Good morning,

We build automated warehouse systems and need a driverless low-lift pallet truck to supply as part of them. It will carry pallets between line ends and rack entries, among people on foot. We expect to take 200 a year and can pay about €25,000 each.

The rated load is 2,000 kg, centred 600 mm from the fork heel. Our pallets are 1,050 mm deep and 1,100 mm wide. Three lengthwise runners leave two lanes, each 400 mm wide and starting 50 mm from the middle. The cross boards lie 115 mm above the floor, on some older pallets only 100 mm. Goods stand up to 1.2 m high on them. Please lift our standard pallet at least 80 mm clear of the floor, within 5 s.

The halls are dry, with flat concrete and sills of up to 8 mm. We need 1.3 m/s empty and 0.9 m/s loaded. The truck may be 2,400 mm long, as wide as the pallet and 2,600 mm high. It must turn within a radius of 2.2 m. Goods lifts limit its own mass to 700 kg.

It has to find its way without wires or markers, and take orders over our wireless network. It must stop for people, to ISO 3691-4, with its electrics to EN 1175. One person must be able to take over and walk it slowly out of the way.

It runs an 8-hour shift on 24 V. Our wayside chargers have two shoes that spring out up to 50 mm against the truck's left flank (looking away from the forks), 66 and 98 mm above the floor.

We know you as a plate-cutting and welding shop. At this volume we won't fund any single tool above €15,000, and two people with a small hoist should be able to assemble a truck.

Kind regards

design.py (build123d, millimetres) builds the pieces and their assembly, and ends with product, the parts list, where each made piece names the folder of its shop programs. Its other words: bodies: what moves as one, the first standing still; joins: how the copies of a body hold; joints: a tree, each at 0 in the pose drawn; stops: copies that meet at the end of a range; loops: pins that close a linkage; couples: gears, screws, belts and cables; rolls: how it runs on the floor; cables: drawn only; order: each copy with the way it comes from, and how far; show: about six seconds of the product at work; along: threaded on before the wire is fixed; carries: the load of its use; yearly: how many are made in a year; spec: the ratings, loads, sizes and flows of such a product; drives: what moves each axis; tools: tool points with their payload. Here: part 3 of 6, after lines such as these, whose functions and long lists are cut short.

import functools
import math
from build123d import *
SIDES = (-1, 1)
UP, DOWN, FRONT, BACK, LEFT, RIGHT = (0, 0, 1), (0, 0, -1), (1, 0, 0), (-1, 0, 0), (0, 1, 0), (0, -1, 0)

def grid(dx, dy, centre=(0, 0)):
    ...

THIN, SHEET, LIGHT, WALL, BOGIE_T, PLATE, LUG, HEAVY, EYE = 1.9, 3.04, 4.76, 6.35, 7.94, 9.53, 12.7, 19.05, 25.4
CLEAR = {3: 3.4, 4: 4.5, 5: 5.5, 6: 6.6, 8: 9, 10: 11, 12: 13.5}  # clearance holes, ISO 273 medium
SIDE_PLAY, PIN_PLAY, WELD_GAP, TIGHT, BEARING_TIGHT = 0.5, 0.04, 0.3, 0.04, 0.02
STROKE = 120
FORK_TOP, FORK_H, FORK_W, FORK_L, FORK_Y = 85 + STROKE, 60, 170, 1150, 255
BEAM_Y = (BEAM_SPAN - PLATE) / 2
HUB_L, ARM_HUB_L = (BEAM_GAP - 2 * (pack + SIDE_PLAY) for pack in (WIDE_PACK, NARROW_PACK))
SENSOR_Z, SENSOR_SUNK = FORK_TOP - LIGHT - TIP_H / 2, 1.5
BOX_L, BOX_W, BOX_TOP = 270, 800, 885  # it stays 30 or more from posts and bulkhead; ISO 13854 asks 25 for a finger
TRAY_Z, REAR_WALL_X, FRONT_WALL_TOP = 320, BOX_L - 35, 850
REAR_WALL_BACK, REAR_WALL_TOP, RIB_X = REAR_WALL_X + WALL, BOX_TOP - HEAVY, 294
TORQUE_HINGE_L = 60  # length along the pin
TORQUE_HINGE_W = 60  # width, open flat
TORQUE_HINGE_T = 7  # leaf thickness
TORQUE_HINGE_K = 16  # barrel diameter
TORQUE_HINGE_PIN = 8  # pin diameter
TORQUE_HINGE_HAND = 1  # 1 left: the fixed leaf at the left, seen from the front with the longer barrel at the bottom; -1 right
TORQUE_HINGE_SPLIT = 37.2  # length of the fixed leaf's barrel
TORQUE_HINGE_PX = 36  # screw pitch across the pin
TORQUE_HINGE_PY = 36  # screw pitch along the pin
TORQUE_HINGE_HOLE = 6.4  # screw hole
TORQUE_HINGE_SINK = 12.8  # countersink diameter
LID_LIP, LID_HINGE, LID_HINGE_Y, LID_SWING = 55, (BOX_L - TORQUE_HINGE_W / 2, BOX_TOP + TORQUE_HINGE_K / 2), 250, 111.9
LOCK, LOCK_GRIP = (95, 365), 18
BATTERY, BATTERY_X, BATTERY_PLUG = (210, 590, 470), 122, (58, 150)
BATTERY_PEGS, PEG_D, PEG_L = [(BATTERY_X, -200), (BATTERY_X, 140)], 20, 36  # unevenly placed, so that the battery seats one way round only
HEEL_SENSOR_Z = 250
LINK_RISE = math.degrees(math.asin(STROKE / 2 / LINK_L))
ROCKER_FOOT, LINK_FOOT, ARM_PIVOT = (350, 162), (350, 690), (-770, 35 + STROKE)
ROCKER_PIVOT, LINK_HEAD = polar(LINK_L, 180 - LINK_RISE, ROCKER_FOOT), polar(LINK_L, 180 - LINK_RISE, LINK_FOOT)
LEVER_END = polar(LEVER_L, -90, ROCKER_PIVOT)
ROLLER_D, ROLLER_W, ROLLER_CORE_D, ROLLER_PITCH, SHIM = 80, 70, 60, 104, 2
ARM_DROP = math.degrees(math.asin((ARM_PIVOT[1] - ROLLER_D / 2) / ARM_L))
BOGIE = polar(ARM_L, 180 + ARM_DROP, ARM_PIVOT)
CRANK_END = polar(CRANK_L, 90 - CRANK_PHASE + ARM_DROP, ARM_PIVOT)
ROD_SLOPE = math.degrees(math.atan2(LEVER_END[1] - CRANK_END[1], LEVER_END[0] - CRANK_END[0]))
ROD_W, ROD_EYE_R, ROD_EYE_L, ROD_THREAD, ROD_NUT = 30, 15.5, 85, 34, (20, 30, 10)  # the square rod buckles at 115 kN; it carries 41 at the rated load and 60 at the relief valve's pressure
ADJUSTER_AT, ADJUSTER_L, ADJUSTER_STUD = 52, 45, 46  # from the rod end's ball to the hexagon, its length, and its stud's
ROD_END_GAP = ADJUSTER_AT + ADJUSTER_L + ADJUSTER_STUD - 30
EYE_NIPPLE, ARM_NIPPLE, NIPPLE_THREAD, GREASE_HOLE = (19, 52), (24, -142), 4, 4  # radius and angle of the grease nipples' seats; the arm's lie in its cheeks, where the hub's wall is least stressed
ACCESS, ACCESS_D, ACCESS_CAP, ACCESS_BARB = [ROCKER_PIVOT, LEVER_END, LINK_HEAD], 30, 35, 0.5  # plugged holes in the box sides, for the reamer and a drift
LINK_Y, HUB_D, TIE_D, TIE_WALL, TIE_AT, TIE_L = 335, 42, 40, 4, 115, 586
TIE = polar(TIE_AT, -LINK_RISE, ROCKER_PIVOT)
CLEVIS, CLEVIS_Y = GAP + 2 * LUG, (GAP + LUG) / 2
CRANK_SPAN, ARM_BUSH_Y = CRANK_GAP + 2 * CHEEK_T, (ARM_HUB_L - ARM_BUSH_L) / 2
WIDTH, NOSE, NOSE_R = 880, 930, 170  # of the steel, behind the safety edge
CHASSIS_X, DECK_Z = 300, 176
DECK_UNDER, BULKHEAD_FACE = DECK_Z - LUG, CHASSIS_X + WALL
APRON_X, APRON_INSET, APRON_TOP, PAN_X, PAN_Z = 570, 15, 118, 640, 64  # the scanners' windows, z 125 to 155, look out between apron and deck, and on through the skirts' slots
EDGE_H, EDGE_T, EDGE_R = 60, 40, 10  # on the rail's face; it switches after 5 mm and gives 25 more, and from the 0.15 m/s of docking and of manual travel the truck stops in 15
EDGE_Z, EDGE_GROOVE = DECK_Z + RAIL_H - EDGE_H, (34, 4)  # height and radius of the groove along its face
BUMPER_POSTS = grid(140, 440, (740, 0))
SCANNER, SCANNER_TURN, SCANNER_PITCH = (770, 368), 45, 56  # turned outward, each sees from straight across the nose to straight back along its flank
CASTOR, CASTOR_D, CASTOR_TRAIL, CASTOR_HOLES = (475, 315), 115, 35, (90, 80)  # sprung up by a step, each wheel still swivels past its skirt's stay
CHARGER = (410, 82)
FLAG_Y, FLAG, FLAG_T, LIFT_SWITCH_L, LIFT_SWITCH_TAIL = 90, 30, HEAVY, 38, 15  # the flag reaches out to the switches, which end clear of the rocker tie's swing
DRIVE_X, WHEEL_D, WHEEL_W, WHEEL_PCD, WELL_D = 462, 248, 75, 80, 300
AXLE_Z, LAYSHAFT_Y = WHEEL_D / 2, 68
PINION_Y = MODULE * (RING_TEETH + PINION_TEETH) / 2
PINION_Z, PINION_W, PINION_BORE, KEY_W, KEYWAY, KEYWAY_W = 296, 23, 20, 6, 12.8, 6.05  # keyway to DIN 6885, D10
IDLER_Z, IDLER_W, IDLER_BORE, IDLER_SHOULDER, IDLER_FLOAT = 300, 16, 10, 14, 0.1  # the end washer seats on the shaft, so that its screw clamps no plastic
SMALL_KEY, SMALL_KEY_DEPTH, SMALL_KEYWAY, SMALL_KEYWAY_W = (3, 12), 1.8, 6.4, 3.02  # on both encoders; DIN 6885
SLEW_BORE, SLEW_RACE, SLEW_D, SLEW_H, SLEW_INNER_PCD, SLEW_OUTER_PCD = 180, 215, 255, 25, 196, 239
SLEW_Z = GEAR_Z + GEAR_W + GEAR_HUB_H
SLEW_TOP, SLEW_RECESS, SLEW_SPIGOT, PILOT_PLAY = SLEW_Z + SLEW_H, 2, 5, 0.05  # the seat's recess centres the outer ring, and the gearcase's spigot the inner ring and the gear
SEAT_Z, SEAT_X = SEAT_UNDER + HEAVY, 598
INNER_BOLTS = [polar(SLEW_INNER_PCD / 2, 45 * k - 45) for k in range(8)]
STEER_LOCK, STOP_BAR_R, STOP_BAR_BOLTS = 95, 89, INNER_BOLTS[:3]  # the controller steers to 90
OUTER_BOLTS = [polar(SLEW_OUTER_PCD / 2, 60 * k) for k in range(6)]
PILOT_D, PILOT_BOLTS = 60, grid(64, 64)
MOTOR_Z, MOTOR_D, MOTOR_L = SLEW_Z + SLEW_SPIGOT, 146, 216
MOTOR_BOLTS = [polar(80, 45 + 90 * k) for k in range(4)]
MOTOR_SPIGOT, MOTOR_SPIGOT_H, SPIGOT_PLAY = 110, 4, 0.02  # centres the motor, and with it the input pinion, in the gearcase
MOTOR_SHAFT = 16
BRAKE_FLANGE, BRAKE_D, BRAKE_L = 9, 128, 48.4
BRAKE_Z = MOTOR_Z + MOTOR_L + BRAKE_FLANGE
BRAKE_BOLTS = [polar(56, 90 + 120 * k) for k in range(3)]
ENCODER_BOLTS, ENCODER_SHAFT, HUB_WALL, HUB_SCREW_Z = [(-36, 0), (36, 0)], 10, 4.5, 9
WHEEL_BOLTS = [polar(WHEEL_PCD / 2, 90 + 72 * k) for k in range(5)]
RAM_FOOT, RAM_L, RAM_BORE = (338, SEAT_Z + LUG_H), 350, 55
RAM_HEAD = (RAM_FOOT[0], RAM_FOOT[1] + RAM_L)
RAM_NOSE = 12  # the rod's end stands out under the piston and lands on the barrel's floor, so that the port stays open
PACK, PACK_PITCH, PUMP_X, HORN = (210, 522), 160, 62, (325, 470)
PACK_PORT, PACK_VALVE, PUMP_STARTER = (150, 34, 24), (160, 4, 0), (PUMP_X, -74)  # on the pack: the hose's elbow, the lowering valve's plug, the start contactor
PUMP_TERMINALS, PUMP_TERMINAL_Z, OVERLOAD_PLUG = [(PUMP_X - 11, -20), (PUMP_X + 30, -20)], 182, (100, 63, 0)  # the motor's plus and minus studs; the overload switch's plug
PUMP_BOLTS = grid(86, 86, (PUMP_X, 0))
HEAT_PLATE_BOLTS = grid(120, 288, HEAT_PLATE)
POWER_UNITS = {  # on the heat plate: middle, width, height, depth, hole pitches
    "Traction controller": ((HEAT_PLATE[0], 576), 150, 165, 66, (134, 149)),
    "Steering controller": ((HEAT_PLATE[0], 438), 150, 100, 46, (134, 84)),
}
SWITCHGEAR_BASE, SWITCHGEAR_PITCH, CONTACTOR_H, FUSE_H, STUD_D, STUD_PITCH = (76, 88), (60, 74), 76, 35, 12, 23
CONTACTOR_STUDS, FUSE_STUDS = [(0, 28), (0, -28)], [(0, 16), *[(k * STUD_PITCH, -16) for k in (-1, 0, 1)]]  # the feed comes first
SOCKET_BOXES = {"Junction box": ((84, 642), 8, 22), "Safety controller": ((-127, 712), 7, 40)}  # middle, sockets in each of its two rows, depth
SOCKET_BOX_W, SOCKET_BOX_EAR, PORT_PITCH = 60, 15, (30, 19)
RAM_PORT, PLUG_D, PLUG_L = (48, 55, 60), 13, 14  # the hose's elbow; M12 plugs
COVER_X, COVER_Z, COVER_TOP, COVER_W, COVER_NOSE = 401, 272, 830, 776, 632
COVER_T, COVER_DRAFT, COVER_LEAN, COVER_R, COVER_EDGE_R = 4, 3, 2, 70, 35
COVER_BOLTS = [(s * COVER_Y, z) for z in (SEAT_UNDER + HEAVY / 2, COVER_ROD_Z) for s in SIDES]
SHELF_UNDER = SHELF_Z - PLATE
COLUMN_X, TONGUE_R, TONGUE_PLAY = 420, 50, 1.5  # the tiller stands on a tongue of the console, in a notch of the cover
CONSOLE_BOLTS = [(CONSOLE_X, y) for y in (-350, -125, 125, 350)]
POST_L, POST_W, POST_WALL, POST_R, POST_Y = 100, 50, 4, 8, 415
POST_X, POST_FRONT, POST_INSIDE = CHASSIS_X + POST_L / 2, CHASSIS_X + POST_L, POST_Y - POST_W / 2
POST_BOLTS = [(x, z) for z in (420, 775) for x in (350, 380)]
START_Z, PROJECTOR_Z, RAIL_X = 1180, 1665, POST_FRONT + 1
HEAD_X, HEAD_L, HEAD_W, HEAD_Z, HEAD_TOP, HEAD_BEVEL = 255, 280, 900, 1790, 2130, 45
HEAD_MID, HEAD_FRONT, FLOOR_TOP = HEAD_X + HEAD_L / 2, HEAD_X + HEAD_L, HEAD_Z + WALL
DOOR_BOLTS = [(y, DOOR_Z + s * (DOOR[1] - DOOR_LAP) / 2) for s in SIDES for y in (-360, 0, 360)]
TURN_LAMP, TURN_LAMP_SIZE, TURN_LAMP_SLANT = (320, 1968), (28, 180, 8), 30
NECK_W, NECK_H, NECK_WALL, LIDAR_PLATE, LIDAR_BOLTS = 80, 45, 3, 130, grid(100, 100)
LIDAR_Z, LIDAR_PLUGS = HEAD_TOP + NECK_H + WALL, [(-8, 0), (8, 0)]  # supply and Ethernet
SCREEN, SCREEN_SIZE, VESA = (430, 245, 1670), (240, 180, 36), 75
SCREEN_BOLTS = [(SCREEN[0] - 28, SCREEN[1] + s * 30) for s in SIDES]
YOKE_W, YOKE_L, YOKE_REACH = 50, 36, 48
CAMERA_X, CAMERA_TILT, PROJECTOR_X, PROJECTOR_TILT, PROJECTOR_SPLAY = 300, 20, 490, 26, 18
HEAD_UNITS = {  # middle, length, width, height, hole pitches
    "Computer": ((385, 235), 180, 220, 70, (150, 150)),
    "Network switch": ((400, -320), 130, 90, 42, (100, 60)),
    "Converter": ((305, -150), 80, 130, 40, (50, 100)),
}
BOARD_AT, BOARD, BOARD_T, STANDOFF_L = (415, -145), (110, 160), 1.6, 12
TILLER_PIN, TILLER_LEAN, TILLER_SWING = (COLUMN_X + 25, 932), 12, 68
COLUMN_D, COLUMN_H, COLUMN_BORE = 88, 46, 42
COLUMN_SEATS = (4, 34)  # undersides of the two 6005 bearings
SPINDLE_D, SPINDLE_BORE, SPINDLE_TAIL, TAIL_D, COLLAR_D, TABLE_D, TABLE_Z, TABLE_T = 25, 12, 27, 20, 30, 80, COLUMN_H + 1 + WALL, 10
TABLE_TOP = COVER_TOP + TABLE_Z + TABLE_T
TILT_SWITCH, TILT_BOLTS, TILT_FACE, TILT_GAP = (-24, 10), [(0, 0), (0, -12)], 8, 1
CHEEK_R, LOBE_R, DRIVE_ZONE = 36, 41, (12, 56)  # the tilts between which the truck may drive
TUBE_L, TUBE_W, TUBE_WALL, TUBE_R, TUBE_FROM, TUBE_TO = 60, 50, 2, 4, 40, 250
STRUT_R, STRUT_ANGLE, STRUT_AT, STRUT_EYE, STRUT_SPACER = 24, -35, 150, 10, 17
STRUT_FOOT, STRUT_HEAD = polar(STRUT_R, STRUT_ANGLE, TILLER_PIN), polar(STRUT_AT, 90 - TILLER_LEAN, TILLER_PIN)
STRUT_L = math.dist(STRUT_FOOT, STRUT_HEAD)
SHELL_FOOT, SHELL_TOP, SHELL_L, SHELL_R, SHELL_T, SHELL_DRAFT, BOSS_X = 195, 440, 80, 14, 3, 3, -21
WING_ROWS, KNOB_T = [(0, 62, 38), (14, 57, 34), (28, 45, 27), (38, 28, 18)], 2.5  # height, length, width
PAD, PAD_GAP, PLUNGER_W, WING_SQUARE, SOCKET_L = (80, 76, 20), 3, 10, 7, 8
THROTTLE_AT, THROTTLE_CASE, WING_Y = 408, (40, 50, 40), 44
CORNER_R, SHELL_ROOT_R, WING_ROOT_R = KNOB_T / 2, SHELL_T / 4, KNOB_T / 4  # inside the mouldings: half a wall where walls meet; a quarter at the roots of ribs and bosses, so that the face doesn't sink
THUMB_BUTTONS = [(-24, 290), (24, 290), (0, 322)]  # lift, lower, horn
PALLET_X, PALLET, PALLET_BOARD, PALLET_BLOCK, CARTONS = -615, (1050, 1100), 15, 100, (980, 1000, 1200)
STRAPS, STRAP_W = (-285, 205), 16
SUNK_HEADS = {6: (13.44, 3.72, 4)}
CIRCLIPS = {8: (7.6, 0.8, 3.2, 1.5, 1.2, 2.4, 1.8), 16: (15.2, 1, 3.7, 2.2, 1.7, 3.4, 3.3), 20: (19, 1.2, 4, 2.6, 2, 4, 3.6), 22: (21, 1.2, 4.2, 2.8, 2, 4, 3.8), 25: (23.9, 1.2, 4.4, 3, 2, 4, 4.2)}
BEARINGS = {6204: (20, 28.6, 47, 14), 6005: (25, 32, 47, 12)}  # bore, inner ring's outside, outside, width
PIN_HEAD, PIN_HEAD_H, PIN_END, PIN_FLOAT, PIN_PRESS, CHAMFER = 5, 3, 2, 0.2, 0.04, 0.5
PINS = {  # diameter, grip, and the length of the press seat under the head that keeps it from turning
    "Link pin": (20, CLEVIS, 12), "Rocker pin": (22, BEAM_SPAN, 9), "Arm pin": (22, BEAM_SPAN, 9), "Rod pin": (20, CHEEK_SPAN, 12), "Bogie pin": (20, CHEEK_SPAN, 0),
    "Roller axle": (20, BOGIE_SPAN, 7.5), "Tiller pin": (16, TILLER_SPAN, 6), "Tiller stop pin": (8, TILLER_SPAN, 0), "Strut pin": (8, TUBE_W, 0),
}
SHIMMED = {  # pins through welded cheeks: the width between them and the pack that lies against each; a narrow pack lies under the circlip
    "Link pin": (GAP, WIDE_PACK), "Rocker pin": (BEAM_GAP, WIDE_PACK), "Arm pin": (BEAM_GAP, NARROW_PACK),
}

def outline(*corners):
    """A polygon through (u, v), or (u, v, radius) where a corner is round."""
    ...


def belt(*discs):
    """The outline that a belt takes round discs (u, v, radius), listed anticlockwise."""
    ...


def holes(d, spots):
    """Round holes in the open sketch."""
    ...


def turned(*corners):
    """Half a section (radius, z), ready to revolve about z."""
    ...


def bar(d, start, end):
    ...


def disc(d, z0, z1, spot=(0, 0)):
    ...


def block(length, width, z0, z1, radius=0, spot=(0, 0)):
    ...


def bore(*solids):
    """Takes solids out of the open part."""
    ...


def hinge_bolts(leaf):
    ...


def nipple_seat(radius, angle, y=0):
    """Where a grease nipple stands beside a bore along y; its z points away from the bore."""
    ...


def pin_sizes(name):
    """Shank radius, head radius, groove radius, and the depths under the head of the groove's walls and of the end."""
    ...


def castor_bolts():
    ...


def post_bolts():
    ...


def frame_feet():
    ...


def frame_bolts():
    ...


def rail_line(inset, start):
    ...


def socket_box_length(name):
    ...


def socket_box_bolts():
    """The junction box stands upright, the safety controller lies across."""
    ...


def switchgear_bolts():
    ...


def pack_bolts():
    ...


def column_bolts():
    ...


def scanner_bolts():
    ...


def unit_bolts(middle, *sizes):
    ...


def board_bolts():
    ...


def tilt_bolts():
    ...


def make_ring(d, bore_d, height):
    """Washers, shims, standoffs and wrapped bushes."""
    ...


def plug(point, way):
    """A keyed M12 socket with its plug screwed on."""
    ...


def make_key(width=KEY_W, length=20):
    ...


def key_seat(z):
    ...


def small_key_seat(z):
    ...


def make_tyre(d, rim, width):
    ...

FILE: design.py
def make_motor_case():
    """Origin: its flange, over the spigot. Two end shields with bearing seats, and the terminal box at +x."""
    with BuildPart() as case:
        add(disc(MOTOR_SPIGOT - SPIGOT_PLAY, -MOTOR_SPIGOT_H, 0))
        chamfer(case.edges().group_by(Axis.Z)[0], CHAMFER)
        add([disc(176, 0, 10), disc(MOTOR_D, 10, MOTOR_L), block(40, 70, MOTOR_L - 70, MOTOR_L - 10, 6, (MOTOR_D / 2 + 10, 0))])
        bore(disc(MOTOR_D - 10, 20, MOTOR_L - 20), disc(47, 6, MOTOR_L - 6), disc(28, -MOTOR_SPIGOT_H, MOTOR_L))
        bore(*[disc(CLEAR[6], 0, 10, spot) for spot in MOTOR_BOLTS], *[disc(6, MOTOR_L - 16, MOTOR_L, spot) for spot in BRAKE_BOLTS])
    return case.part


def make_stator():
    with BuildPart() as stator:
        revolve(turned((40.4, 52), (44, 52), (44, 28, 6), (62, 28, 6), (62, 52), (68, 52), (68, 164), (62, 164), (62, 188, 6), (44, 188, 6), (44, 164), (40.4, 164)), Axis.Z)
    return stator.part


def make_rotor():
    groove, thick = CIRCLIPS[20][:2]
    brake = MOTOR_L + BRAKE_FLANGE
    clip = brake + 20.05
    with BuildPart() as rotor:
        revolve(turned((0, -28), (MOTOR_SHAFT / 2 - CHAMFER, -28), (MOTOR_SHAFT / 2, CHAMFER - 28), (MOTOR_SHAFT / 2, 0), (10, 0), (10, 20), (13, 20), (13, 52), (40, 52), (40, 164), (13, 164), (13, MOTOR_L - 20), (10, MOTOR_L - 20), (10, clip), (groove / 2, clip), (groove / 2, clip + thick + 0.1),
                       (10, clip + thick + 0.1), (10, clip + 4), (ENCODER_SHAFT / 2, clip + 4), (ENCODER_SHAFT / 2, brake + BRAKE_L + 22), (0, brake + BRAKE_L + 22)), Axis.Z)
        bore(key_seat(brake + 10) * make_key(), small_key_seat(brake + BRAKE_L + HUB_SCREW_Z) * make_key(*SMALL_KEY))
    return rotor.part


def make_brake_flange():
    """The brake's own steel counter face, between its disc and the motor's aluminium end shield."""
    with BuildPart() as flange:
        add(disc(BRAKE_D, -BRAKE_FLANGE, 0))
        bore(disc(40, -BRAKE_FLANGE, 0), *[disc(6.4, -BRAKE_FLANGE, 0, spot) for spot in BRAKE_BOLTS])
    return flange.part


def make_brake():
    """Coil body and armature plate on three sleeves."""
    with BuildPart() as brake:
        add([disc(BRAKE_D, 16.2, BRAKE_L), disc(BRAKE_D - 1, 9.1, 16), *[disc(10, 0, 17, spot) for spot in BRAKE_BOLTS]])
        bore(disc(35, 0, BRAKE_L), *[disc(6.4, 0, BRAKE_L, spot) for spot in BRAKE_BOLTS], *[disc(4, BRAKE_L - 10, BRAKE_L, spot) for spot in ENCODER_BOLTS])
    return brake.part


def make_brake_disc():
    with BuildPart() as rotor:
        add([disc(100, 0.1, 9), disc(34, 0.1, 20)])
        bore(disc(20, 0, 20), block(KEYWAY, KEY_W, 0, 20, spot=(KEYWAY / 2, 0)))
    return rotor.part


def make_encoder_hub(shaft, length):
    """Its set screw lies along +y."""
    with BuildPart() as hub:
        add(disc(shaft + 2 * HUB_WALL, 0, length))
        bore(disc(shaft, 0, length), bar(3, (0, 0, HUB_SCREW_Z), (0, shaft, HUB_SCREW_Z)))
    return hub.part


def make_motor_encoder_hub():
    """A key drives it; the set screw only takes out the play."""
    with BuildPart() as hub:
        add(make_encoder_hub(ENCODER_SHAFT, 22))
        bore(block(SMALL_KEYWAY, SMALL_KEY[0], 0, 22, spot=(SMALL_KEYWAY / 2, 0)))
    return hub.part


def make_encoder(d, height, bolts, shaft):
    """A hollow-shaft encoder on two feet, with a hole for the key of its hub's set screw."""
    with BuildPart() as case:
        add([disc(d, 0, height), block(2 * bolts + 12, 16, 0, 3, 4)])
        bore(disc(shaft + 2 * HUB_WALL + 0.6, 0, min(height, 24)), bar(4, (0, 0, HUB_SCREW_Z), (0, d, HUB_SCREW_Z)), *[disc(CLEAR[4], 0, 3, (s * bolts, 0)) for s in SIDES])
    return case.part


def make_slew_outer():
    race = SLEW_RACE / 2 + 0.05
    with BuildPart() as ring:
        revolve(turned((race, 0), (SLEW_D / 2, 0), (SLEW_D / 2, SLEW_H), (race, SLEW_H), (race, SLEW_H / 2 + 5), (race + 5, SLEW_H / 2), (race, SLEW_H / 2 - 5)), Axis.Z)
        bore(*[disc(8, 0, SLEW_H, spot) for spot in OUTER_BOLTS])
    return ring.part


def make_slew_inner():
    race = SLEW_RACE / 2
    with BuildPart() as ring:
        revolve(turned((SLEW_BORE / 2, 0), (race, 0), (race, SLEW_H / 2 - 5), (race + 5, SLEW_H / 2), (race, SLEW_H / 2 + 5), (race, SLEW_H), (SLEW_BORE / 2, SLEW_H)), Axis.Z)
        bore(*[disc(CLEAR[8], 0, SLEW_H, spot) for spot in INNER_BOLTS])
    return ring.part


def seat_flange(nose, shaft, height):
    """The flange, pilot and bearing nose of what stands on the drive seat."""
    low = SLEW_Z + 2 - SEAT_Z
    with BuildPart() as flange:
        add([block(80, 80, 0, 10, 6), disc(PILOT_D, -6, 0), disc(nose, low, 0)])
        bore(disc(shaft + 0.1, low, height), *[disc(CLEAR[6], 0, 10, spot) for spot in PILOT_BOLTS])
    return flange.part


def make_steering_motor():
    with BuildPart() as motor:
        add([seat_flange(44, 25, 10), disc(76, 10, 94), block(60, 60, 94, 190, 8), disc(54, 190, 216), block(18, 24, 160, 186, 3, (-39, 0))])
    return motor.part


def make_steering_shaft():
    with BuildPart() as shaft:
        add([disc(PINION_BORE, 0.5, PINION_W), disc(25, PINION_W, SEAT_Z + 9.9 - PINION_Z)])
        bore(disc(6, 0, 17), key_seat(PINION_W / 2) * make_key())
    return shaft.part


def make_encoder_shaft():
    """Its pinion is keyed, and shut in between the shoulder and an end washer."""
    with BuildPart() as shaft:
        add([disc(IDLER_BORE, -IDLER_FLOAT, IDLER_W), disc(IDLER_SHOULDER, IDLER_W, SEAT_Z + 9.9 - IDLER_Z)])
        bore(disc(4, -IDLER_FLOAT, 11), small_key_seat(IDLER_W / 2) * make_key(*SMALL_KEY))
    return shaft.part


def make_angle_encoder():
    with BuildPart() as encoder:
        add([seat_flange(30, IDLER_SHOULDER, 10), disc(58, 10, 58), disc(15, 58, 72)])
    return encoder.part


def make_castor_plate():
    with BuildPart() as plate:
        add([block(CASTOR_HOLES[0] + 26, CASTOR_HOLES[1] + 26, -8, 0, 10), disc(80, -20, -8), disc(24, -30, -20)])
        bore(*[disc(CLEAR[10], -8, 0, spot) for spot in grid(*CASTOR_HOLES)])
    return plate.part


def make_castor_fork():
    """Origin: on the floor under the swivel."""
    top, hub = DECK_UNDER - 20.1, (-CASTOR_TRAIL, CASTOR_D / 2)
    with BuildPart() as fork:
        add([disc(80, top - 10, top), block(96, 62, top - 16, top - 10, 4, (-6, 0)), bar(20, (hub[0], -31, hub[1]), (hub[0], 31, hub[1])), bar(16, (32, -31, 96), (32, 31, 96)), disc(22, 96, top - 16, (30, 0))])
        for s in SIDES:
            extrude(Plane.XZ.offset(-s * 26) * belt((*hub, 17), (32, 96, 13), (28, top - 23, 12), (-40, top - 23, 12)), 5, (0, s, 0))
        bore(disc(24.1, top - 10.1, top))
    return fork.part


def make_castor_wheel():
    with BuildPart() as wheel:
        add(make_tyre(CASTOR_D, 20.1, 50))
        for s in SIDES:
            bore(Pos(0, 0, s * 25 - 8) * make_ring(84, 44, 16))
    return wheel.part


def make_roller_core():
    _, _, seat, width = BEARINGS[6204]
    with BuildPart() as core:
        add(disc(ROLLER_CORE_D, -ROLLER_W / 2, ROLLER_W / 2))
        bore(disc(41, -ROLLER_W / 2, ROLLER_W / 2), *[disc(seat - BEARING_TIGHT, s * (ROLLER_W / 2 - width), s * ROLLER_W / 2) for s in SIDES])
    return core.part


# ---------------------------------------------------------------- hydraulics and gas spring: origin at the foot's eye, along z

def make_ram_barrel():
    with BuildPart() as barrel:
        add([bar(44, (0, -EYE / 2, 0), (0, EYE / 2, 0)), block(36, EYE, 0, 28), disc(66, 27, 200)])
        add([bar(18, (0, 0, 44), (*RAM_PORT[:2], 44)), disc(22, 33, RAM_PORT[2], RAM_PORT[:2])])  # G1/4 port with its elbow
        bore(bar(20, (0, -EYE, 0), (0, EYE, 0)), disc(RAM_BORE, 36, 184), disc(40.1, 184, 200), bar(8, (0, 0, 44), (*RAM_PORT[:2], 44)), disc(8, 39, RAM_PORT[2], RAM_PORT[:2]))
    return barrel.part


def make_ram_rod():
    low = 36 + STROKE
    with BuildPart() as rod:
        add([disc(RAM_BORE - 0.1, low + RAM_NOSE, 184), disc(40, low, RAM_L - 28), block(30, EYE, RAM_L - 29, RAM_L), bar(44, (0, -EYE / 2, RAM_L), (0, EYE / 2, RAM_L))])
        bore(bar(20, (0, -EYE, RAM_L), (0, EYE, RAM_L)))
    return rod.part


def make_valve_block():
    """Origin: the middle of its mounting face; the motor stands on it, the tank hangs under it."""
    (x, y, z), pump = PACK_PORT, (PUMP_X, 0)
    with BuildPart() as valves:
        add([block(118, 104, -22, 22, 4, (59, 0)), block(10, PACK_PITCH + 26, -22, 22, 0, (5, 0))])
        add([bar(18, (118, y, 0), (x, y, 0)), disc(22, -11, z, (x, y))])  # G1/4 port with its elbow
        add([bar(34, (118, *PACK_VALVE[1:]), PACK_VALVE), bar(20, (90, -52, 0), (90, -70, 0)), bar(24, (90, 52, 0), (90, 72, 0)), plug(OVERLOAD_PLUG, FRONT)])  # lowering valve, relief valve and overload switch
        add([disc(60, -30, 28, pump), disc(44, -80, -30, pump), disc(14, -132, -80, pump)])  # spigots, gear pump and suction pipe
        bore(*[bar(CLEAR[8], (0, s * PACK_PITCH / 2, 0), (10, s * PACK_PITCH / 2, 0)) for s in SIDES], *[disc(6, -22, 22, spot) for spot in PUMP_BOLTS])
    return valves.part


def make_pump_motor():
    x, y = PUMP_STARTER
    with BuildPart() as motor:
        add(disc(104, 22, 168, (PUMP_X, 0)))
        fillet(motor.edges().group_by(Axis.Z)[-1], 8)
        add([block(104, 104, 22, 30, 6, (PUMP_X, 0)), disc(44, 80, 140, (x, y)), block(30, 24, 90, 130, 0, (x, y + 18)), *[disc(10, 138, 150, (x + s * 11, y)) for s in SIDES]])  # flange and start contactor
        add(plug((x + 20, y, 110), FRONT))  # its coil
        add([disc(10, 168, PUMP_TERMINAL_Z, spot) for spot in PUMP_TERMINALS])
        bore(disc(60, 22, 28, (PUMP_X, 0)), *[disc(CLEAR[6], 22, 30, spot) for spot in PUMP_BOLTS])
    return motor.part


def make_oil_tank():
    with BuildPart() as tank:
        add([disc(104, -142, -22, (PUMP_X, 0)), block(104, 104, -30, -22, 6, (PUMP_X, 0)), bar(24, (PUMP_X, 0, -50), (PUMP_X, 68, -50))])  # with its flange and filler
        bore(disc(98, -139, -30, (PUMP_X, 0)), disc(60, -30, -22, (PUMP_X, 0)), *[disc(CLEAR[6], -30, -22, spot) for spot in PUMP_BOLTS])
    return tank.part


def strut_eye(z):
    return Pos(0, -STRUT_EYE / 2, z) * Rot(-90, 0, 0) * make_ring(16, 8.1, STRUT_EYE)


def make_strut_rod():
    with BuildPart() as rod:
        add([strut_eye(0), disc(8, 6, 90)])
    return rod.part


def make_strut_tube():
    with BuildPart() as tube:
        add([strut_eye(STRUT_L), disc(18, 66, STRUT_L - 14), disc(8, STRUT_L - 15, STRUT_L - 6)])
        bore(disc(8.1, 66, STRUT_L - 30))
    return tube.part

# ---------------------------------------------------------------- electrics: origin on the mounting face, standing toward +z

def make_battery():
    length, width, height = BATTERY
    with BuildPart() as battery:
        add([block(length, width, 0, height - 24, 6), block(length + 3, width + 3, height - 24, height, 7), *[block(60, 60, height, height + 40, 5, (BATTERY_PLUG[0], s * BATTERY_PLUG[1])) for s in SIDES]])  # power and signal plugs
        add([block(80, 10, height, height + 34, 0, (0, y)) for y in (-220, 220)])  # lifting eyes
        bore(*[bar(22, (0, y - 5, height + 16), (0, y + 5, height + 16)) for y in (-220, 220)])
        for x, y in BATTERY_PEGS:  # sockets with a lead-in
            bore(disc(PEG_D + 1, 0, PEG_L, (x - BATTERY_X, y)), Solid.make_cone(PEG_D / 2 + 8, PEG_D / 2, 8, Plane(origin=(x - BATTERY_X, y, 0))))
    return battery.part


def studs(name):
    """A controller's are plus, minus and the three phases, from the right."""
    if name in POWER_UNITS:
        return [(k * STUD_PITCH, POWER_UNITS[name][2] / 2 - 22) for k in range(-2, 3)]
    return CONTACTOR_STUDS if "contactor" in name else FUSE_STUDS


def unit_depth(name):
    return POWER_UNITS[name][3] if name in POWER_UNITS else CONTACTOR_H if "contactor" in name else FUSE_H


def make_power_unit(name):
    """A base plate, a case, a plug, and a row of terminals along its upper edge."""
    _, width, height, depth, pitches = POWER_UNITS[name]
    with BuildPart() as unit:
        add([block(width, height, 0, 5, 5), block(width - 30, height - 6, 5, depth - 12, 6), block(44, 18, depth - 12, depth, 2, (0, 20 - height / 2))])
        add([disc(STUD_D, depth - 12, depth, spot) for spot in studs(name)])
        bore(*[disc(CLEAR[5], 0, 5, spot) for spot in grid(*pitches)])
    return unit.part


def make_contactor():
    """Two studs, and between them the plug of its coil and mirror contact."""
    width, height = SWITCHGEAR_BASE
    with BuildPart() as unit:
        add([block(width, height, 0, 5, 5), block(width - 30, height - 6, 5, CONTACTOR_H - 12, 6), block(24, 14, CONTACTOR_H - 12, CONTACTOR_H, 2)])
        add([disc(STUD_D, CONTACTOR_H - 12, CONTACTOR_H, spot) for spot in CONTACTOR_STUDS])
        bore(*[disc(CLEAR[5], 0, 5, spot) for spot in grid(*SWITCHGEAR_PITCH)])
    return unit.part


def make_fuse_block():
    """A feed stud on a bar, and from it three bolted fuses, each with a stud of its own."""
    (width, height), top = SWITCHGEAR_BASE, FUSE_H - 12
    with BuildPart() as unit:
        add([block(width, height, 0, 5, 5), block(width - 4, 60, 5, top - 3, 4), block(width - 12, 16, top - 3, top, 2, FUSE_STUDS[0])])
        add([block(12, 32, top - 3, top, 2, (u, -6)) for u, _ in FUSE_STUDS[1:]] + [disc(STUD_D, top - 3, FUSE_H, spot) for spot in FUSE_STUDS])
        bore(*[disc(CLEAR[5], 0, 5, spot) for spot in grid(*SWITCHGEAR_PITCH)])
    return unit.part


def ports(name):
    _, count, depth = SOCKET_BOXES[name]
    return [(s * PORT_PITCH[0] / 2, (k - (count - 1) / 2) * PORT_PITCH[1], depth) for s in SIDES for k in range(count)]


def make_socket_box(name):
    length = socket_box_length(name)
    with BuildPart() as box:
        add([block(SOCKET_BOX_W, length, 0, 5, 8), block(SOCKET_BOX_W, length - 2 * SOCKET_BOX_EAR, 5, SOCKET_BOXES[name][2], 6), *[plug(spot, UP) for spot in ports(name)]])
        bore(*[disc(CLEAR[5], 0, 5, (0, s * (length / 2 - 8))) for s in SIDES])
    return box.part


def head_sockets(name):
    """A row on the side that faces the middle of the head."""
    middle, length, width, *_ = HEAD_UNITS[name]
    inward = -math.copysign(1, middle[1])
    count = length // 20
    return [((20 * k - 10 * (count - 1), inward * width / 2, 20), (0, inward, 0)) for k in range(count)]


def make_head_unit(name):
    _, length, width, height, pitches = HEAD_UNITS[name]
    with BuildPart() as unit:
        add(block(length, width, 0, height, 4))
        bore(*[block(6, width, height - 10, height, 0, (x, 0)) for x in range(18 - length // 2, length // 2 - 12, 12)])  # fins
        add([plug(*seat) for seat in head_sockets(name)])
        bore(*[disc(5, 0, 12, spot) for spot in grid(*pitches)])
    return unit.part


def make_horn():
    with BuildPart() as horn:
        revolve(turned((3.3, 0), (14, 0), (14, 8), (35, 12), (35, 24), (18, 32), (7, 32), (7, 6), (3.3, 6)), Axis.Z)
    return horn.part


def make_barrel_sensor(d, front, back):
    """A threaded sensor that looks along +z."""
    with BuildPart() as sensor:
        add([disc(d, -back, front), disc(0.6 * d, -back - 8, -back)])
    return sensor.part


def make_scanner():
    with BuildPart() as scanner:
        add([block(80, 80, 0, 56, 12), plug((-40, 0, 28), BACK)])
        revolve(turned((0, 56), (30, 56), (36, 86), (37, 86), (37, 92), (0, 92)), Axis.Z)
        bore(*[disc(5, 0, 10, spot) for spot in grid(SCANNER_PITCH, SCANNER_PITCH)])
    return scanner.part


def make_safety_edge():
    line = rail_line(0, RAIL_X)
    with BuildPart() as edge:
        with BuildLine():
            FilletPolyline(*line, radius=NOSE_R)
        with BuildSketch(Plane.YZ.offset(RAIL_X)):
            add(Pos(line[0][1], 0) * outline((0, 0), (-EDGE_T, 0, EDGE_R), (-EDGE_T, EDGE_H, EDGE_R), (0, EDGE_H)))
            holes(2 * EDGE_GROOVE[1], [(line[0][1] - EDGE_T - 1, EDGE_GROOVE[0])])
        sweep()
    return edge.part


def make_charging_block():
    with BuildPart() as contacts:
        add([block(120, 64, 0, 8, 6), *[block(76, 20, 8, 10, 3, (0, s * 16)) for s in SIDES], *[disc(14, -WALL, 0, (0, s * 16)) for s in SIDES]])
        bore(*[disc(CLEAR[6], 0, 8, (s * 50, 0)) for s in SIDES])
    return contacts.part


def make_lidar():
    with BuildPart() as lidar:
        add([block(120, 120, 0, 50, 14), *[plug((*spot, 0), DOWN) for spot in LIDAR_PLUGS]])
        revolve(turned((0, 50), (46, 50), (46, 62), (38, 66), (42, 104), (48, 106), (48, 129, 8), (0, 129)), Axis.Z)
        bore(*[disc(CLEAR[6], 0, 50, spot) for spot in LIDAR_BOLTS], *[disc(11, 10, 50, spot) for spot in LIDAR_BOLTS])
    return lidar.part


def make_status_lamp():
    with BuildPart() as lamp:
        add(block(76, 48, 0, 22, 16))
        fillet(lamp.edges().group_by(Axis.Z)[-1], 10)
        add(disc(22, -16, 0))
    return lamp.part


def make_turn_lamp():
    width, length, height = TURN_LAMP_SIZE
    with BuildPart() as lamp:
        add(block(width, length, 0, height, 8))
        fillet(lamp.edges().group_by(Axis.Z)[-1], 4)
        add(disc(16, -15, 0))
    return lamp.part


def make_aerial():
    with BuildPart() as aerial:
        revolve(turned((0, -10), (5, -10), (5, 0), (9, 0), (9, 14), (6.5, 22), (5, 115, 3), (0, 115)), Axis.Z)
    return aerial.part


def make_projector():
    """It hangs in its yoke on two screws along y, and shines along +z."""
    with BuildPart() as lamp:
        add([block(46, YOKE_W, -26, 34, 8), disc(44, 34, 50), bar(9, (-23, 0, 0), (-29, 0, 0))])
        bore(disc(36, 46, 50), *[bar(6, (0, s * YOKE_W / 2, 0), (0, s * (YOKE_W / 2 - 10), 0)) for s in SIDES])
    return lamp.part


def make_camera():
    """Two lenses look along -x."""
    with BuildPart() as camera:
        add(block(44, YOKE_W, -26, 62))
        fillet(camera.edges().filter_by(Axis.X), 14)
        add(plug((22, 0, 20), FRONT))
        bore(*[bar(24, (-22, 0, z), (-19, 0, z)) for z in (0, 38)], *[bar(6, (0, s * YOKE_W / 2, 0), (0, s * (YOKE_W / 2 - 10), 0)) for s in SIDES])
    return camera.part


def make_screen():
    width, height, depth = SCREEN_SIZE
    with BuildPart() as screen:
        add([block(width, height, 0, depth, 10), plug((100, 20, 0), DOWN)])
        bore(block(width - 36, height - 44, depth - 2, depth), *[disc(4, 0, 8, spot) for spot in grid(VESA, VESA)])
    return screen.part


def make_screen_glass():
    width, height, depth = SCREEN_SIZE
    with BuildPart() as glass:
        add(block(width - 39, height - 47, depth - 2, depth - 0.5))
    return glass.part


def make_stop_button():
    with BuildPart() as button:
        revolve(turned((0, -47), (10.5, -47), (10.5, -13), (11, -13), (11, 0), (14.75, 0), (14.75, 11), (9, 11), (9, 20), (20, 20), (20, 39, 9), (0, 39)), Axis.Z)
    return button.part


def make_key_switch():
    with BuildPart() as switch:
        revolve(turned((0, -45), (10.5, -45), (10.5, -13), (11, -13), (11, 0), (15, 0), (15, 9, 2), (0, 9)), Axis.Z)
        bore(block(9, 2, 4, 9))
    return switch.part


def make_push_button(head=18):
    with BuildPart() as button:
        revolve(turned((0, -26), (7, -26), (7, -15), (8, -15), (8, 0), (head / 2, 0), (head / 2, 2), (6, 2), (6, 3), (0, 3)), Axis.Z)
    return button.part


def make_tilt_switch():
    """Its round face looks at the cheek's edge, level with the pin: 1 mm from the lobe, and 4.9 from the nearest steel at both ends of the swing."""
    y, z, face = (TUBE_W + WALL) / 2 - TILT_SWITCH[1], TILLER_PIN[1] - TABLE_TOP, TILLER_PIN[0] - LOBE_R - TILT_GAP - COLUMN_X - TILT_SWITCH[0]
    with BuildPart() as switch:
        add([block(12, 41, 0, 4, 2, (0, y - 15.5)), block(8, 10, 4, z + 6, 2, (-2, y)), bar(TILT_FACE, (0, y, z), (face, y, z))])
        bore(*[disc(CLEAR[4], 0, 4, spot) for spot in TILT_BOLTS])
    return switch.part


def plunger_top():
    return SHELL_TOP + PAD_GAP + PAD[2] - KNOB_T - THROTTLE_AT


def make_throttle():
    """Spring-centred throttle sensor and CAN card, with the belly switch's plunger on top."""
    length, width, height = THROTTLE_CASE
    with BuildPart() as case:
        add(block(length, width, -height / 2, height / 2))
        fillet(case.edges().filter_by(Axis.X), CORNER_R)
        add(block(PLUNGER_W, PLUNGER_W, height / 2, plunger_top()))
        bore(bar(9.1, (0, -width, 0), (0, width, 0)), disc(4, plunger_top() - 12, plunger_top()))
    return case.part


def make_throttle_shaft():
    with BuildPart() as shaft:
        add([disc(9, -WING_Y, WING_Y), block(WING_SQUARE, WING_SQUARE, -WING_Y - SOCKET_L, WING_Y + SOCKET_L, CORNER_R)])
        bore(*[disc(4, s * WING_Y, s * (WING_Y + SOCKET_L)) for s in SIDES])
    return shaft.part


def torque_hinge_helper(side, low, high):
    """A leaf whose barrel reaches from low to high along the pin."""
    inner = TORQUE_HINGE_K / 2 + 0.3
    with BuildPart() as leaf:
        with Locations((side * (TORQUE_HINGE_W / 2 + inner) / 2, 0, TORQUE_HINGE_T / 2)):
            Box(TORQUE_HINGE_W / 2 - inner, TORQUE_HINGE_L, TORQUE_HINGE_T)
        fillet(leaf.edges().filter_by(Axis.Z).sort_by(lambda e: side * e.center().X)[-2:], 3)
        chamfer(leaf.faces().sort_by(Axis.Z)[-1].edges().sort_by(lambda e: side * e.center().X)[1:], 0.6)
        with Locations((side * (inner + 0.1) / 2, (low + high) / 2, TORQUE_HINGE_T / 2)):
            Box(inner + 0.1, high - low, TORQUE_HINGE_T)
        with Locations(Location((0, (low + high) / 2, TORQUE_HINGE_K / 2), (90, 0, 0))):
            Cylinder(TORQUE_HINGE_K / 2, high - low)
            Cylinder(TORQUE_HINGE_PIN / 2 + 0.02, high - low, mode=Mode.SUBTRACT)
        with Locations((side * TORQUE_HINGE_PX / 2, -TORQUE_HINGE_PY / 2, TORQUE_HINGE_T), (side * TORQUE_HINGE_PX / 2, TORQUE_HINGE_PY / 2, TORQUE_HINGE_T)):
            CounterSinkHole(TORQUE_HINGE_HOLE / 2, TORQUE_HINGE_SINK / 2, counter_sink_angle=90)
    return leaf.part


def make_torque_hinge_fixed_leaf():
    return torque_hinge_helper(-TORQUE_HINGE_HAND, -TORQUE_HINGE_L / 2, TORQUE_HINGE_SPLIT - TORQUE_HINGE_L / 2)


def make_torque_hinge_moving_leaf():
    return torque_hinge_helper(TORQUE_HINGE_HAND, TORQUE_HINGE_SPLIT - TORQUE_HINGE_L / 2 + 0.2, TORQUE_HINGE_L / 2)


def make_torque_hinge_pin():
    with BuildPart() as pin:
        with Locations(Location((0, 0, TORQUE_HINGE_K / 2), (90, 0, 0))):
            Cylinder(TORQUE_HINGE_PIN / 2, TORQUE_HINGE_L - 1)  # held in the fixed leaf; the moving one rubs on it
    return pin.part


def make_lock_barrel():
    with BuildPart() as barrel:
        revolve(turned((6.55, 0.5 - LOCK_GRIP), (9.5, 0.5 - LOCK_GRIP), (9.5, 0), (11.5, 0), (11.5, 2.5), (6.55, 2.5)), Axis.Z)
    return barrel.part


def make_lock_plug():
    with BuildPart() as core:
        add([disc(13, -LOCK_GRIP - 0.1, 2.5), block(7, 7, -LOCK_GRIP - 2.1, -LOCK_GRIP)])
        bore(block(8, 1.6, -2, 2.5))
    return core.part


def make_lock_cam():
    with BuildPart() as cam:
        add(block(48, 16, -LOCK_GRIP - 2.1, -LOCK_GRIP - 0.1, 4, (-16, 0)))
        bore(block(7, 7, -LOCK_GRIP - 2.1, -LOCK_GRIP))
    return cam.part


def make_pallet():
    """Origin: under its cross boards, where the forks bear."""
    length, width = PALLET
    xs, ys = ([k * (size - PALLET_BLOCK) / 2 for k in (-1, 0, 1)] for size in (length - 60, width))
    with BuildPart() as pallet:
        add([block(PALLET_BLOCK, width, 0, PALLET_BOARD, 0, (x, 0)) for x in xs])
        add([block(length, PALLET_BLOCK, PALLET_BOARD, 2 * PALLET_BOARD, 0, (0, k * (width - PALLET_BLOCK) / 8)) for k in range(-4, 5)])
        add([block(PALLET_BLOCK, PALLET_BLOCK, -PALLET_BLOCK, 0, 0, (x, y)) for x in xs for y in ys])
        add([block(length - 60, PALLET_BLOCK, -PALLET_BLOCK - PALLET_BOARD, -PALLET_BLOCK, 0, (0, y)) for y in ys])
    return pallet.part


def make_cartons():
    length, width, height = CARTONS
    with BuildPart() as stack:
        add(block(length - 10, width - 10, 0, height - 5))
        add([block(length / 4 - 4, width / 2 - 4, k * height / 4 + 4 * (k > 0), (k + 1) * height / 4, 0, ((i - 1.5) * length / 4, j * width / 4)) for i in range(4) for j in SIDES for k in range(4)])
        add([block(STRAP_W, width + 2, 0, height + 1, 0, (x, 0)) for x in STRAPS])
    return stack.part


# ---------------------------------------------------------------- where the copies stand; of a pair, the right one (-y) comes first

def aim(point, way, x=None):
    """Puts a piece at point with its z along way."""
    return Plane(origin=point, z_dir=way, x_dir=x).location


def pivot(spot, y, angle=0):
    """Puts a piece of the linkage at (x, z), turned anticlockwise as seen from the right."""
    return Pos(spot[0], y, spot[1]) * Rot(0, -angle, 0)


def across(spot, y, way=1):
    return aim((spot[0], y, spot[1]), (0, way, 0), FRONT)


def on_bulkhead(spot, out=0):
    return aim((BULKHEAD_FACE + out, *spot), FRONT, (0, 1, 0))


def level(spots, z, way=UP):
    return [aim((*spot, z), way, FRONT) for spot in spots]


def pair(middle, half):
    """The y of two things each side of middle, on the right and on the left of the truck."""
    return [s * middle + k * half for s in SIDES for k in SIDES]


FORKS = [s * FORK_Y for s in SIDES]
DRIVE, COLUMN = Pos(DRIVE_X, 0, 0), Pos(COLUMN_X, 0, COVER_TOP)
AXLE, MOTOR, BRAKE = across((DRIVE_X, AXLE_Z), 0), DRIVE * Pos(0, 0, MOTOR_Z), DRIVE * Pos(0, 0, BRAKE_Z)
PINION, IDLER = Pos(DRIVE_X, -PINION_Y, PINION_Z) * Rot(0, 0, -90), Pos(DRIVE_X, PINION_Y, IDLER_Z) * Rot(0, 0, 90)
TILLER = pivot(TILLER_PIN, 0, -TILLER_LEAN)
STRUT_LEAN = math.degrees(math.atan2(STRUT_HEAD[0] - STRUT_FOOT[0], STRUT_HEAD[1] - STRUT_FOOT[1]))
PUMP = Pos(BULKHEAD_FACE, *PACK)
MOTOR_SENSOR, TILLER_SENSOR = BRAKE * Pos(0, 0, BRAKE_L), aim((COLUMN_X, 0, SHELF_UNDER), DOWN, (0, 1, 0))
ROLLERS = [((BOGIE[0] + k * ROLLER_PITCH / 2, BOGIE[1]), y) for y in FORKS for k in SIDES]
ROLLER_BEARINGS = [across(spot, y + k * ROLLER_W / 2, -k) for spot, y in ROLLERS for k in SIDES]
MOTOR_BEARINGS = [MOTOR * Pos(0, 0, z) for z in (6, MOTOR_L - 20)]
TAPER_BEARINGS = [across((DRIVE_X, AXLE_Z), 26, -1), across((DRIVE_X, AXLE_Z), 36)]
COLUMN_BEARINGS = [COLUMN * Pos(0, 0, z) for z in COLUMN_SEATS]
POST_YOKES = [Pos(POST_FRONT, s * POST_Y, PROJECTOR_Z) * Rot(s * PROJECTOR_SPLAY, 0, 0) * Rot(0, 90, 0) for s in SIDES]
YOKES = POST_YOKES + [aim((x, 0, HEAD_Z), DOWN, FRONT) for x in (PROJECTOR_X, CAMERA_X)]
SCREEN_BACK = aim(SCREEN, FRONT, (0, 1, 0))
TURN_SEATS = [aim((HEAD_FRONT + THIN, s * TURN_LAMP[0], TURN_LAMP[1]), FRONT, (0, 1, 0)) * Rot(0, 0, -s * TURN_LAMP_SLANT) for s in SIDES]
ROD_EYES, ROLLER_ARMS = [pivot(CRANK_END, y, ROD_SLOPE) for y in FORKS], [pivot(ARM_PIVOT, y, ARM_DROP) for y in FORKS]
ROD_ENDS = [pivot(LEVER_END, y, ROD_SLOPE) * Rot(0, 90, 0) for y in FORKS]
CHARGING = across(CHARGER, WIDTH / 2)
THUMB_SEATS = [TILLER * aim((-SHELL_L / 2, y, z), BACK) for y, z in THUMB_BUTTONS]
PIN_SEATS = {  # (x, z), the y of its middle, the side of its head
    "Link pin": [(spot, s * y, -s) for spot, y in ((ROCKER_FOOT, FORK_Y), (LEVER_END, FORK_Y), (LINK_FOOT, LINK_Y), (LINK_HEAD, LINK_Y)) for s in SIDES] + [(RAM_FOOT, 0, 1), (RAM_HEAD, 0, -1)],
    **{name: [(spot, s * FORK_Y, -s) for s in SIDES] for name, spot in (("Rocker pin", ROCKER_PIVOT), ("Arm pin", ARM_PIVOT), ("Rod pin", CRANK_END), ("Bogie pin", BOGIE))},
    "Roller axle": [(spot, y, -1 if y > 0 else 1) for spot, y in ROLLERS],
    "Tiller pin": [(TILLER_PIN, 0, -1)], "Tiller stop pin": [(STRUT_FOOT, 0, -1)], "Strut pin": [(STRUT_HEAD, 0, -1)],
}
HINGE_SCREW_Z = BOX_TOP + TORQUE_HINGE_T + (SUNK_HEADS[6][0] - TORQUE_HINGE_SINK) / 2
WINGS = [TILLER * across((0, THROTTLE_AT), s * WING_Y, s) for s in SIDES]
SCREWS = {  # all go in with medium thread locker
    "Hinge screw": ("ISO10642 M6x16", level(hinge_bolts(1), HINGE_SCREW_Z)),
    "Lid screw": ("ISO10642 M6x16", level(hinge_bolts(-1), HINGE_SCREW_Z)),
    "Castor screw": ("ISO4762 M10x20", level(castor_bolts(), DECK_UNDER - 8, DOWN)),
    "Bumper screw": ("ISO7380 M10x30", level(BUMPER_POSTS, DECK_Z + THIN)),
    "Scanner screw": ("ISO4762 M5x12", level(scanner_bolts(), PAN_Z, DOWN)),
    "Charger screw": ("ISO7380 M6x16", [CHARGING * Pos(s * 50, 0, 8) for s in SIDES]),
    "Frame screw": ("ISO4762 M12x25", [aim((CHASSIS_X, *spot), BACK) for spot in frame_bolts()]),
    "Web screw": ("ISO4762 M12x30", level(frame_feet(), DECK_UNDER, DOWN)),
    "Slew screw": ("ISO4762 M8x40", [DRIVE * at for at in level(OUTER_BOLTS, SEAT_Z)]),
    "Gear screw": ("ISO4762 M8x60", [DRIVE * at for at in level(INNER_BOLTS[len(STOP_BAR_BOLTS):], SLEW_TOP)]),
    "Stop screw": ("ISO4762 M8x90", [DRIVE * at for at in level(STOP_BAR_BOLTS, SLEW_TOP + EYE)]),
    "Motor screw": ("ISO4762 M6x20", [MOTOR * at for at in level(MOTOR_BOLTS, 10)]),
    "Brake screw": ("ISO4762 M6x70", [BRAKE * at for at in level(BRAKE_BOLTS, BRAKE_L)]),
    "Encoder screw": ("ISO4762 M4x10", [BRAKE * at for at in level(ENCODER_BOLTS, BRAKE_L + 3)]),
    "Wheel screw": ("ISO4762 M12x25", [AXLE * at for at in level(WHEEL_BOLTS, -30, DOWN)]),
    "Seat screw": ("ISO4762 M6x25", [Pos(DRIVE_X, s * PINION_Y) * at for s in SIDES for at in level(PILOT_BOLTS, SEAT_Z + 10)]),
    "Pinion screw": ("ISO4762 M6x16", [PINION * aim((0, 0, -2), DOWN)]),
    "Encoder pinion screw": ("ISO4762 M4x10", [IDLER * aim((0, 0, -IDLER_FLOAT - 1.5), DOWN)]),
    "Pack screw": ("ISO4762 M8x20", [on_bulkhead(spot, 10) for spot in pack_bolts()]),
    "Pump screw": ("ISO4762 M6x20", [PUMP * at for at in level(PUMP_BOLTS, 30) + level(PUMP_BOLTS, -30, DOWN)]),
    "Horn screw": ("ISO4762 M6x12", [on_bulkhead(HORN, 6)]),
    "Junction screw": ("ISO4762 M5x12", [on_bulkhead(spot, 5) for spot in socket_box_bolts()]),
    "Switchgear screw": ("ISO4762 M5x12", [on_bulkhead(spot, 5) for spot in switchgear_bolts()]),
    "Heat plate screw": ("ISO4762 M6x16", [on_bulkhead(spot, PLATE) for spot in HEAT_PLATE_BOLTS]),
    "Controller screw": ("ISO4762 M5x12", [on_bulkhead(spot, PLATE + 5) for unit in POWER_UNITS.values() for spot in unit_bolts(*unit)]),
    "Cover screw": ("ISO7380 M6x16", [aim((SEAT_X + COVER_T + 1.6, *spot), FRONT) for spot in COVER_BOLTS]),
    "Console screw": ("ISO7380 M6x12", level(CONSOLE_BOLTS, COVER_TOP)),
    "Column screw": ("ISO10642 M6x55", level(column_bolts(), COVER_TOP + COLUMN_H)),
    "Tiller sensor screw": ("ISO4762 M4x10", [TILLER_SENSOR * Pos(s * 34, 0, 3) for s in SIDES]),
    "Tilt switch screw": ("ISO4762 M4x12", [COLUMN * at for at in level(tilt_bolts(), TABLE_Z + TABLE_T + 4)]),
    "Wing screw": ("ISO7380 M4x35", [at * Pos(0, 0, WING_ROWS[-1][0]) for at in WINGS]),
    "Pad screw": ("ISO7380 M4x12", [TILLER * Pos(0, 0, SHELL_TOP + PAD_GAP + PAD[2])]),
    "Post screw": ("ISO4762 M8x16", [across(spot, s * (POST_INSIDE - WALL), -s) for s in SIDES for spot in POST_BOLTS]),
    "Foot screw": ("ISO4762 M12x25", level(post_bolts(), DECK_UNDER, DOWN)),
    "Head screw": ("ISO4762 M12x20", level(post_bolts(), FLOOR_TOP)),
    "Door screw": ("ISO7380 M5x8", [aim((HEAD_FRONT + THIN, *spot), FRONT) for spot in DOOR_BOLTS]),
    "Computer screw": ("ISO7380 M5x16", level([spot for unit in HEAD_UNITS.values() for spot in unit_bolts(*unit)], HEAD_Z, DOWN)),
    "Board screw": ("ISO4762 M3x8", level(board_bolts(), HEAD_Z + STANDOFF_L + BOARD_T)),
    "Lidar screw": ("ISO4762 M6x16", [Pos(HEAD_MID, 0) * at for at in level(LIDAR_BOLTS, LIDAR_Z + 10)]),
    "Yoke screw": ("ISO7380 M8x12", [at * Pos(0, 0, SHEET) for at in YOKES]),
    "Pivot screw": ("ISO7380 M6x12", [at * across((0, YOKE_REACH), s * (YOKE_W / 2 + SHEET), s) for at in YOKES for s in SIDES]),
    "Screen screw": ("ISO7380 M4x10", [SCREEN_BACK * at for at in level(grid(VESA, VESA), -SHEET, DOWN)]),
    "Bracket screw": ("ISO7380 M5x8", level(SCREEN_BOLTS, HEAD_Z - SHEET, DOWN)),
}
PLACES = {
    **{name: places for name, (_, places) in SCREWS.items()},
    **{name: [across(spot, y + s * PINS[name][1] / 2, s) for spot, y, s in seats] for name, seats in PIN_SEATS.items()},
    **{f"{name} clip": [across(spot, y - s * (pin_sizes(name)[3] - PINS[name][1] / 2 + 0.05), -s) * Rot(0, 0, 90 * s) for spot, y, s in seats] for name, seats in PIN_SEATS.items()},
    **{f"{name} side shim": [across(spot, y + k * gap / 2, -k) for spot, y, _ in PIN_SEATS[name] for k in SIDES] for name, (gap, _) in SHIMMED.items()},
    **{f"{name} end shim": [across(spot, y - s * PINS[name][1] / 2, -s) for spot, y, s in PIN_SEATS[name]] for name in SHIMMED},
    **dict.fromkeys(("Fork", "Fork tip"), [Pos(0, y, 0) for y in FORKS]),
    "Fork beam": [Pos(0, y, 0) for y in pair(FORK_Y, BEAM_Y)],
    "Tray": [Pos(0, 0, TRAY_Z)],
    "Battery peg": level(BATTERY_PEGS, TRAY_Z),
    "Box side": [Pos(0, s * (BOX_W - WALL) / 2, 0) for s in SIDES],
    "Access plug": [across(spot, s * BOX_W / 2, s) for s in SIDES for spot in ACCESS],
    "Ram bracket": [Pos(0, s * CLEVIS_Y, 0) for s in SIDES],
    "Link ear": [pivot(LINK_HEAD, y) for y in pair(LINK_Y, CLEVIS_Y)],
    "Keeper": [Pos(0, LOCK[1], 0)],
    "Hinge bar": [Pos(0, 0, REAR_WALL_TOP)],
    "Switch flag": [Pos(REAR_WALL_BACK, FLAG_Y, TRAY_Z)],
    **dict.fromkeys(("Fixed leaf", "Lid leaf", "Hinge pin"), [Pos(LID_HINGE[0], s * LID_HINGE_Y, BOX_TOP) * Rot(0, 0, 180) for s in SIDES]),
    "Lid nut": level(hinge_bolts(-1), BOX_TOP - THIN, DOWN),
    **dict.fromkeys(("Lock barrel", "Lock plug", "Lock cam"), level([LOCK], BOX_TOP)),
    "Lock nut": level([LOCK], BOX_TOP - THIN, DOWN),
    "Battery": [Pos(BATTERY_X, 0, TRAY_Z + WALL)],
    "Fork sensor": [aim((SENSOR_SUNK - FORK_L, y, SENSOR_Z), BACK) for y in FORKS] + [aim((SENSOR_SUNK, 0, HEEL_SENSOR_Z), BACK)],
    "Fork sensor nut": [aim((LIGHT - FORK_L, y, SENSOR_Z), FRONT, UP) for y in FORKS] + [aim((PLATE, 0, HEEL_SENSOR_Z), FRONT, UP)],
    "Rocker plate": [pivot(ROCKER_PIVOT, y) for y in pair(FORK_Y, CLEVIS_Y)],
    "Rocker hub": [across(ROCKER_PIVOT, y - HUB_L / 2) for y in FORKS],
    "Rocker tie": [across(TIE, -TIE_L / 2)],
    "Tie plug": [across(TIE, s * TIE_L / 2, s) for s in SIDES],
    "Rocker bush": [across(ROCKER_PIVOT, y + k * (HUB_L / 2 - CHAMFER), -k) for y in FORKS for k in SIDES],
    "Upper link": [pivot(LINK_HEAD, s * LINK_Y, -LINK_RISE) for s in SIDES],
    "Link bush": [across(spot, s * LINK_Y - 12.5) for s in SIDES for spot in (LINK_HEAD, LINK_FOOT)],
    "Web bush": [across(ROCKER_FOOT, y - 12.5) for y in FORKS],
    "Rod eye": ROD_EYES,
    "Eye bush": [at * nipple_seat(0, EYE_NIPPLE[1]).location for at in ROD_EYES],
    "Eye nipple": [at * nipple_seat(*EYE_NIPPLE).location for at in ROD_EYES],
    "Push rod": [at * Pos(ROD_EYE_L, 0, 0) * Rot(0, 90, 0) for at in ROD_EYES],
    **dict.fromkeys(("Rod end", "Rod end ball"), ROD_ENDS),
    **dict.fromkeys(("Rod end nut", "Adjuster"), [at * Pos(0, 0, -ADJUSTER_AT) for at in ROD_ENDS]),
    "Rod nut": [at * Pos(0, 0, -ROD_END_GAP) for at in ROD_ENDS],
    "Roller arm": ROLLER_ARMS,
    "Arm bush": [at * nipple_seat(0, ARM_NIPPLE[1], s * ARM_BUSH_Y).location for at in ROLLER_ARMS for s in SIDES],
    "Arm nipple": [at * nipple_seat(*ARM_NIPPLE, s * ARM_BUSH_Y).location for at in ROLLER_ARMS for s in SIDES],
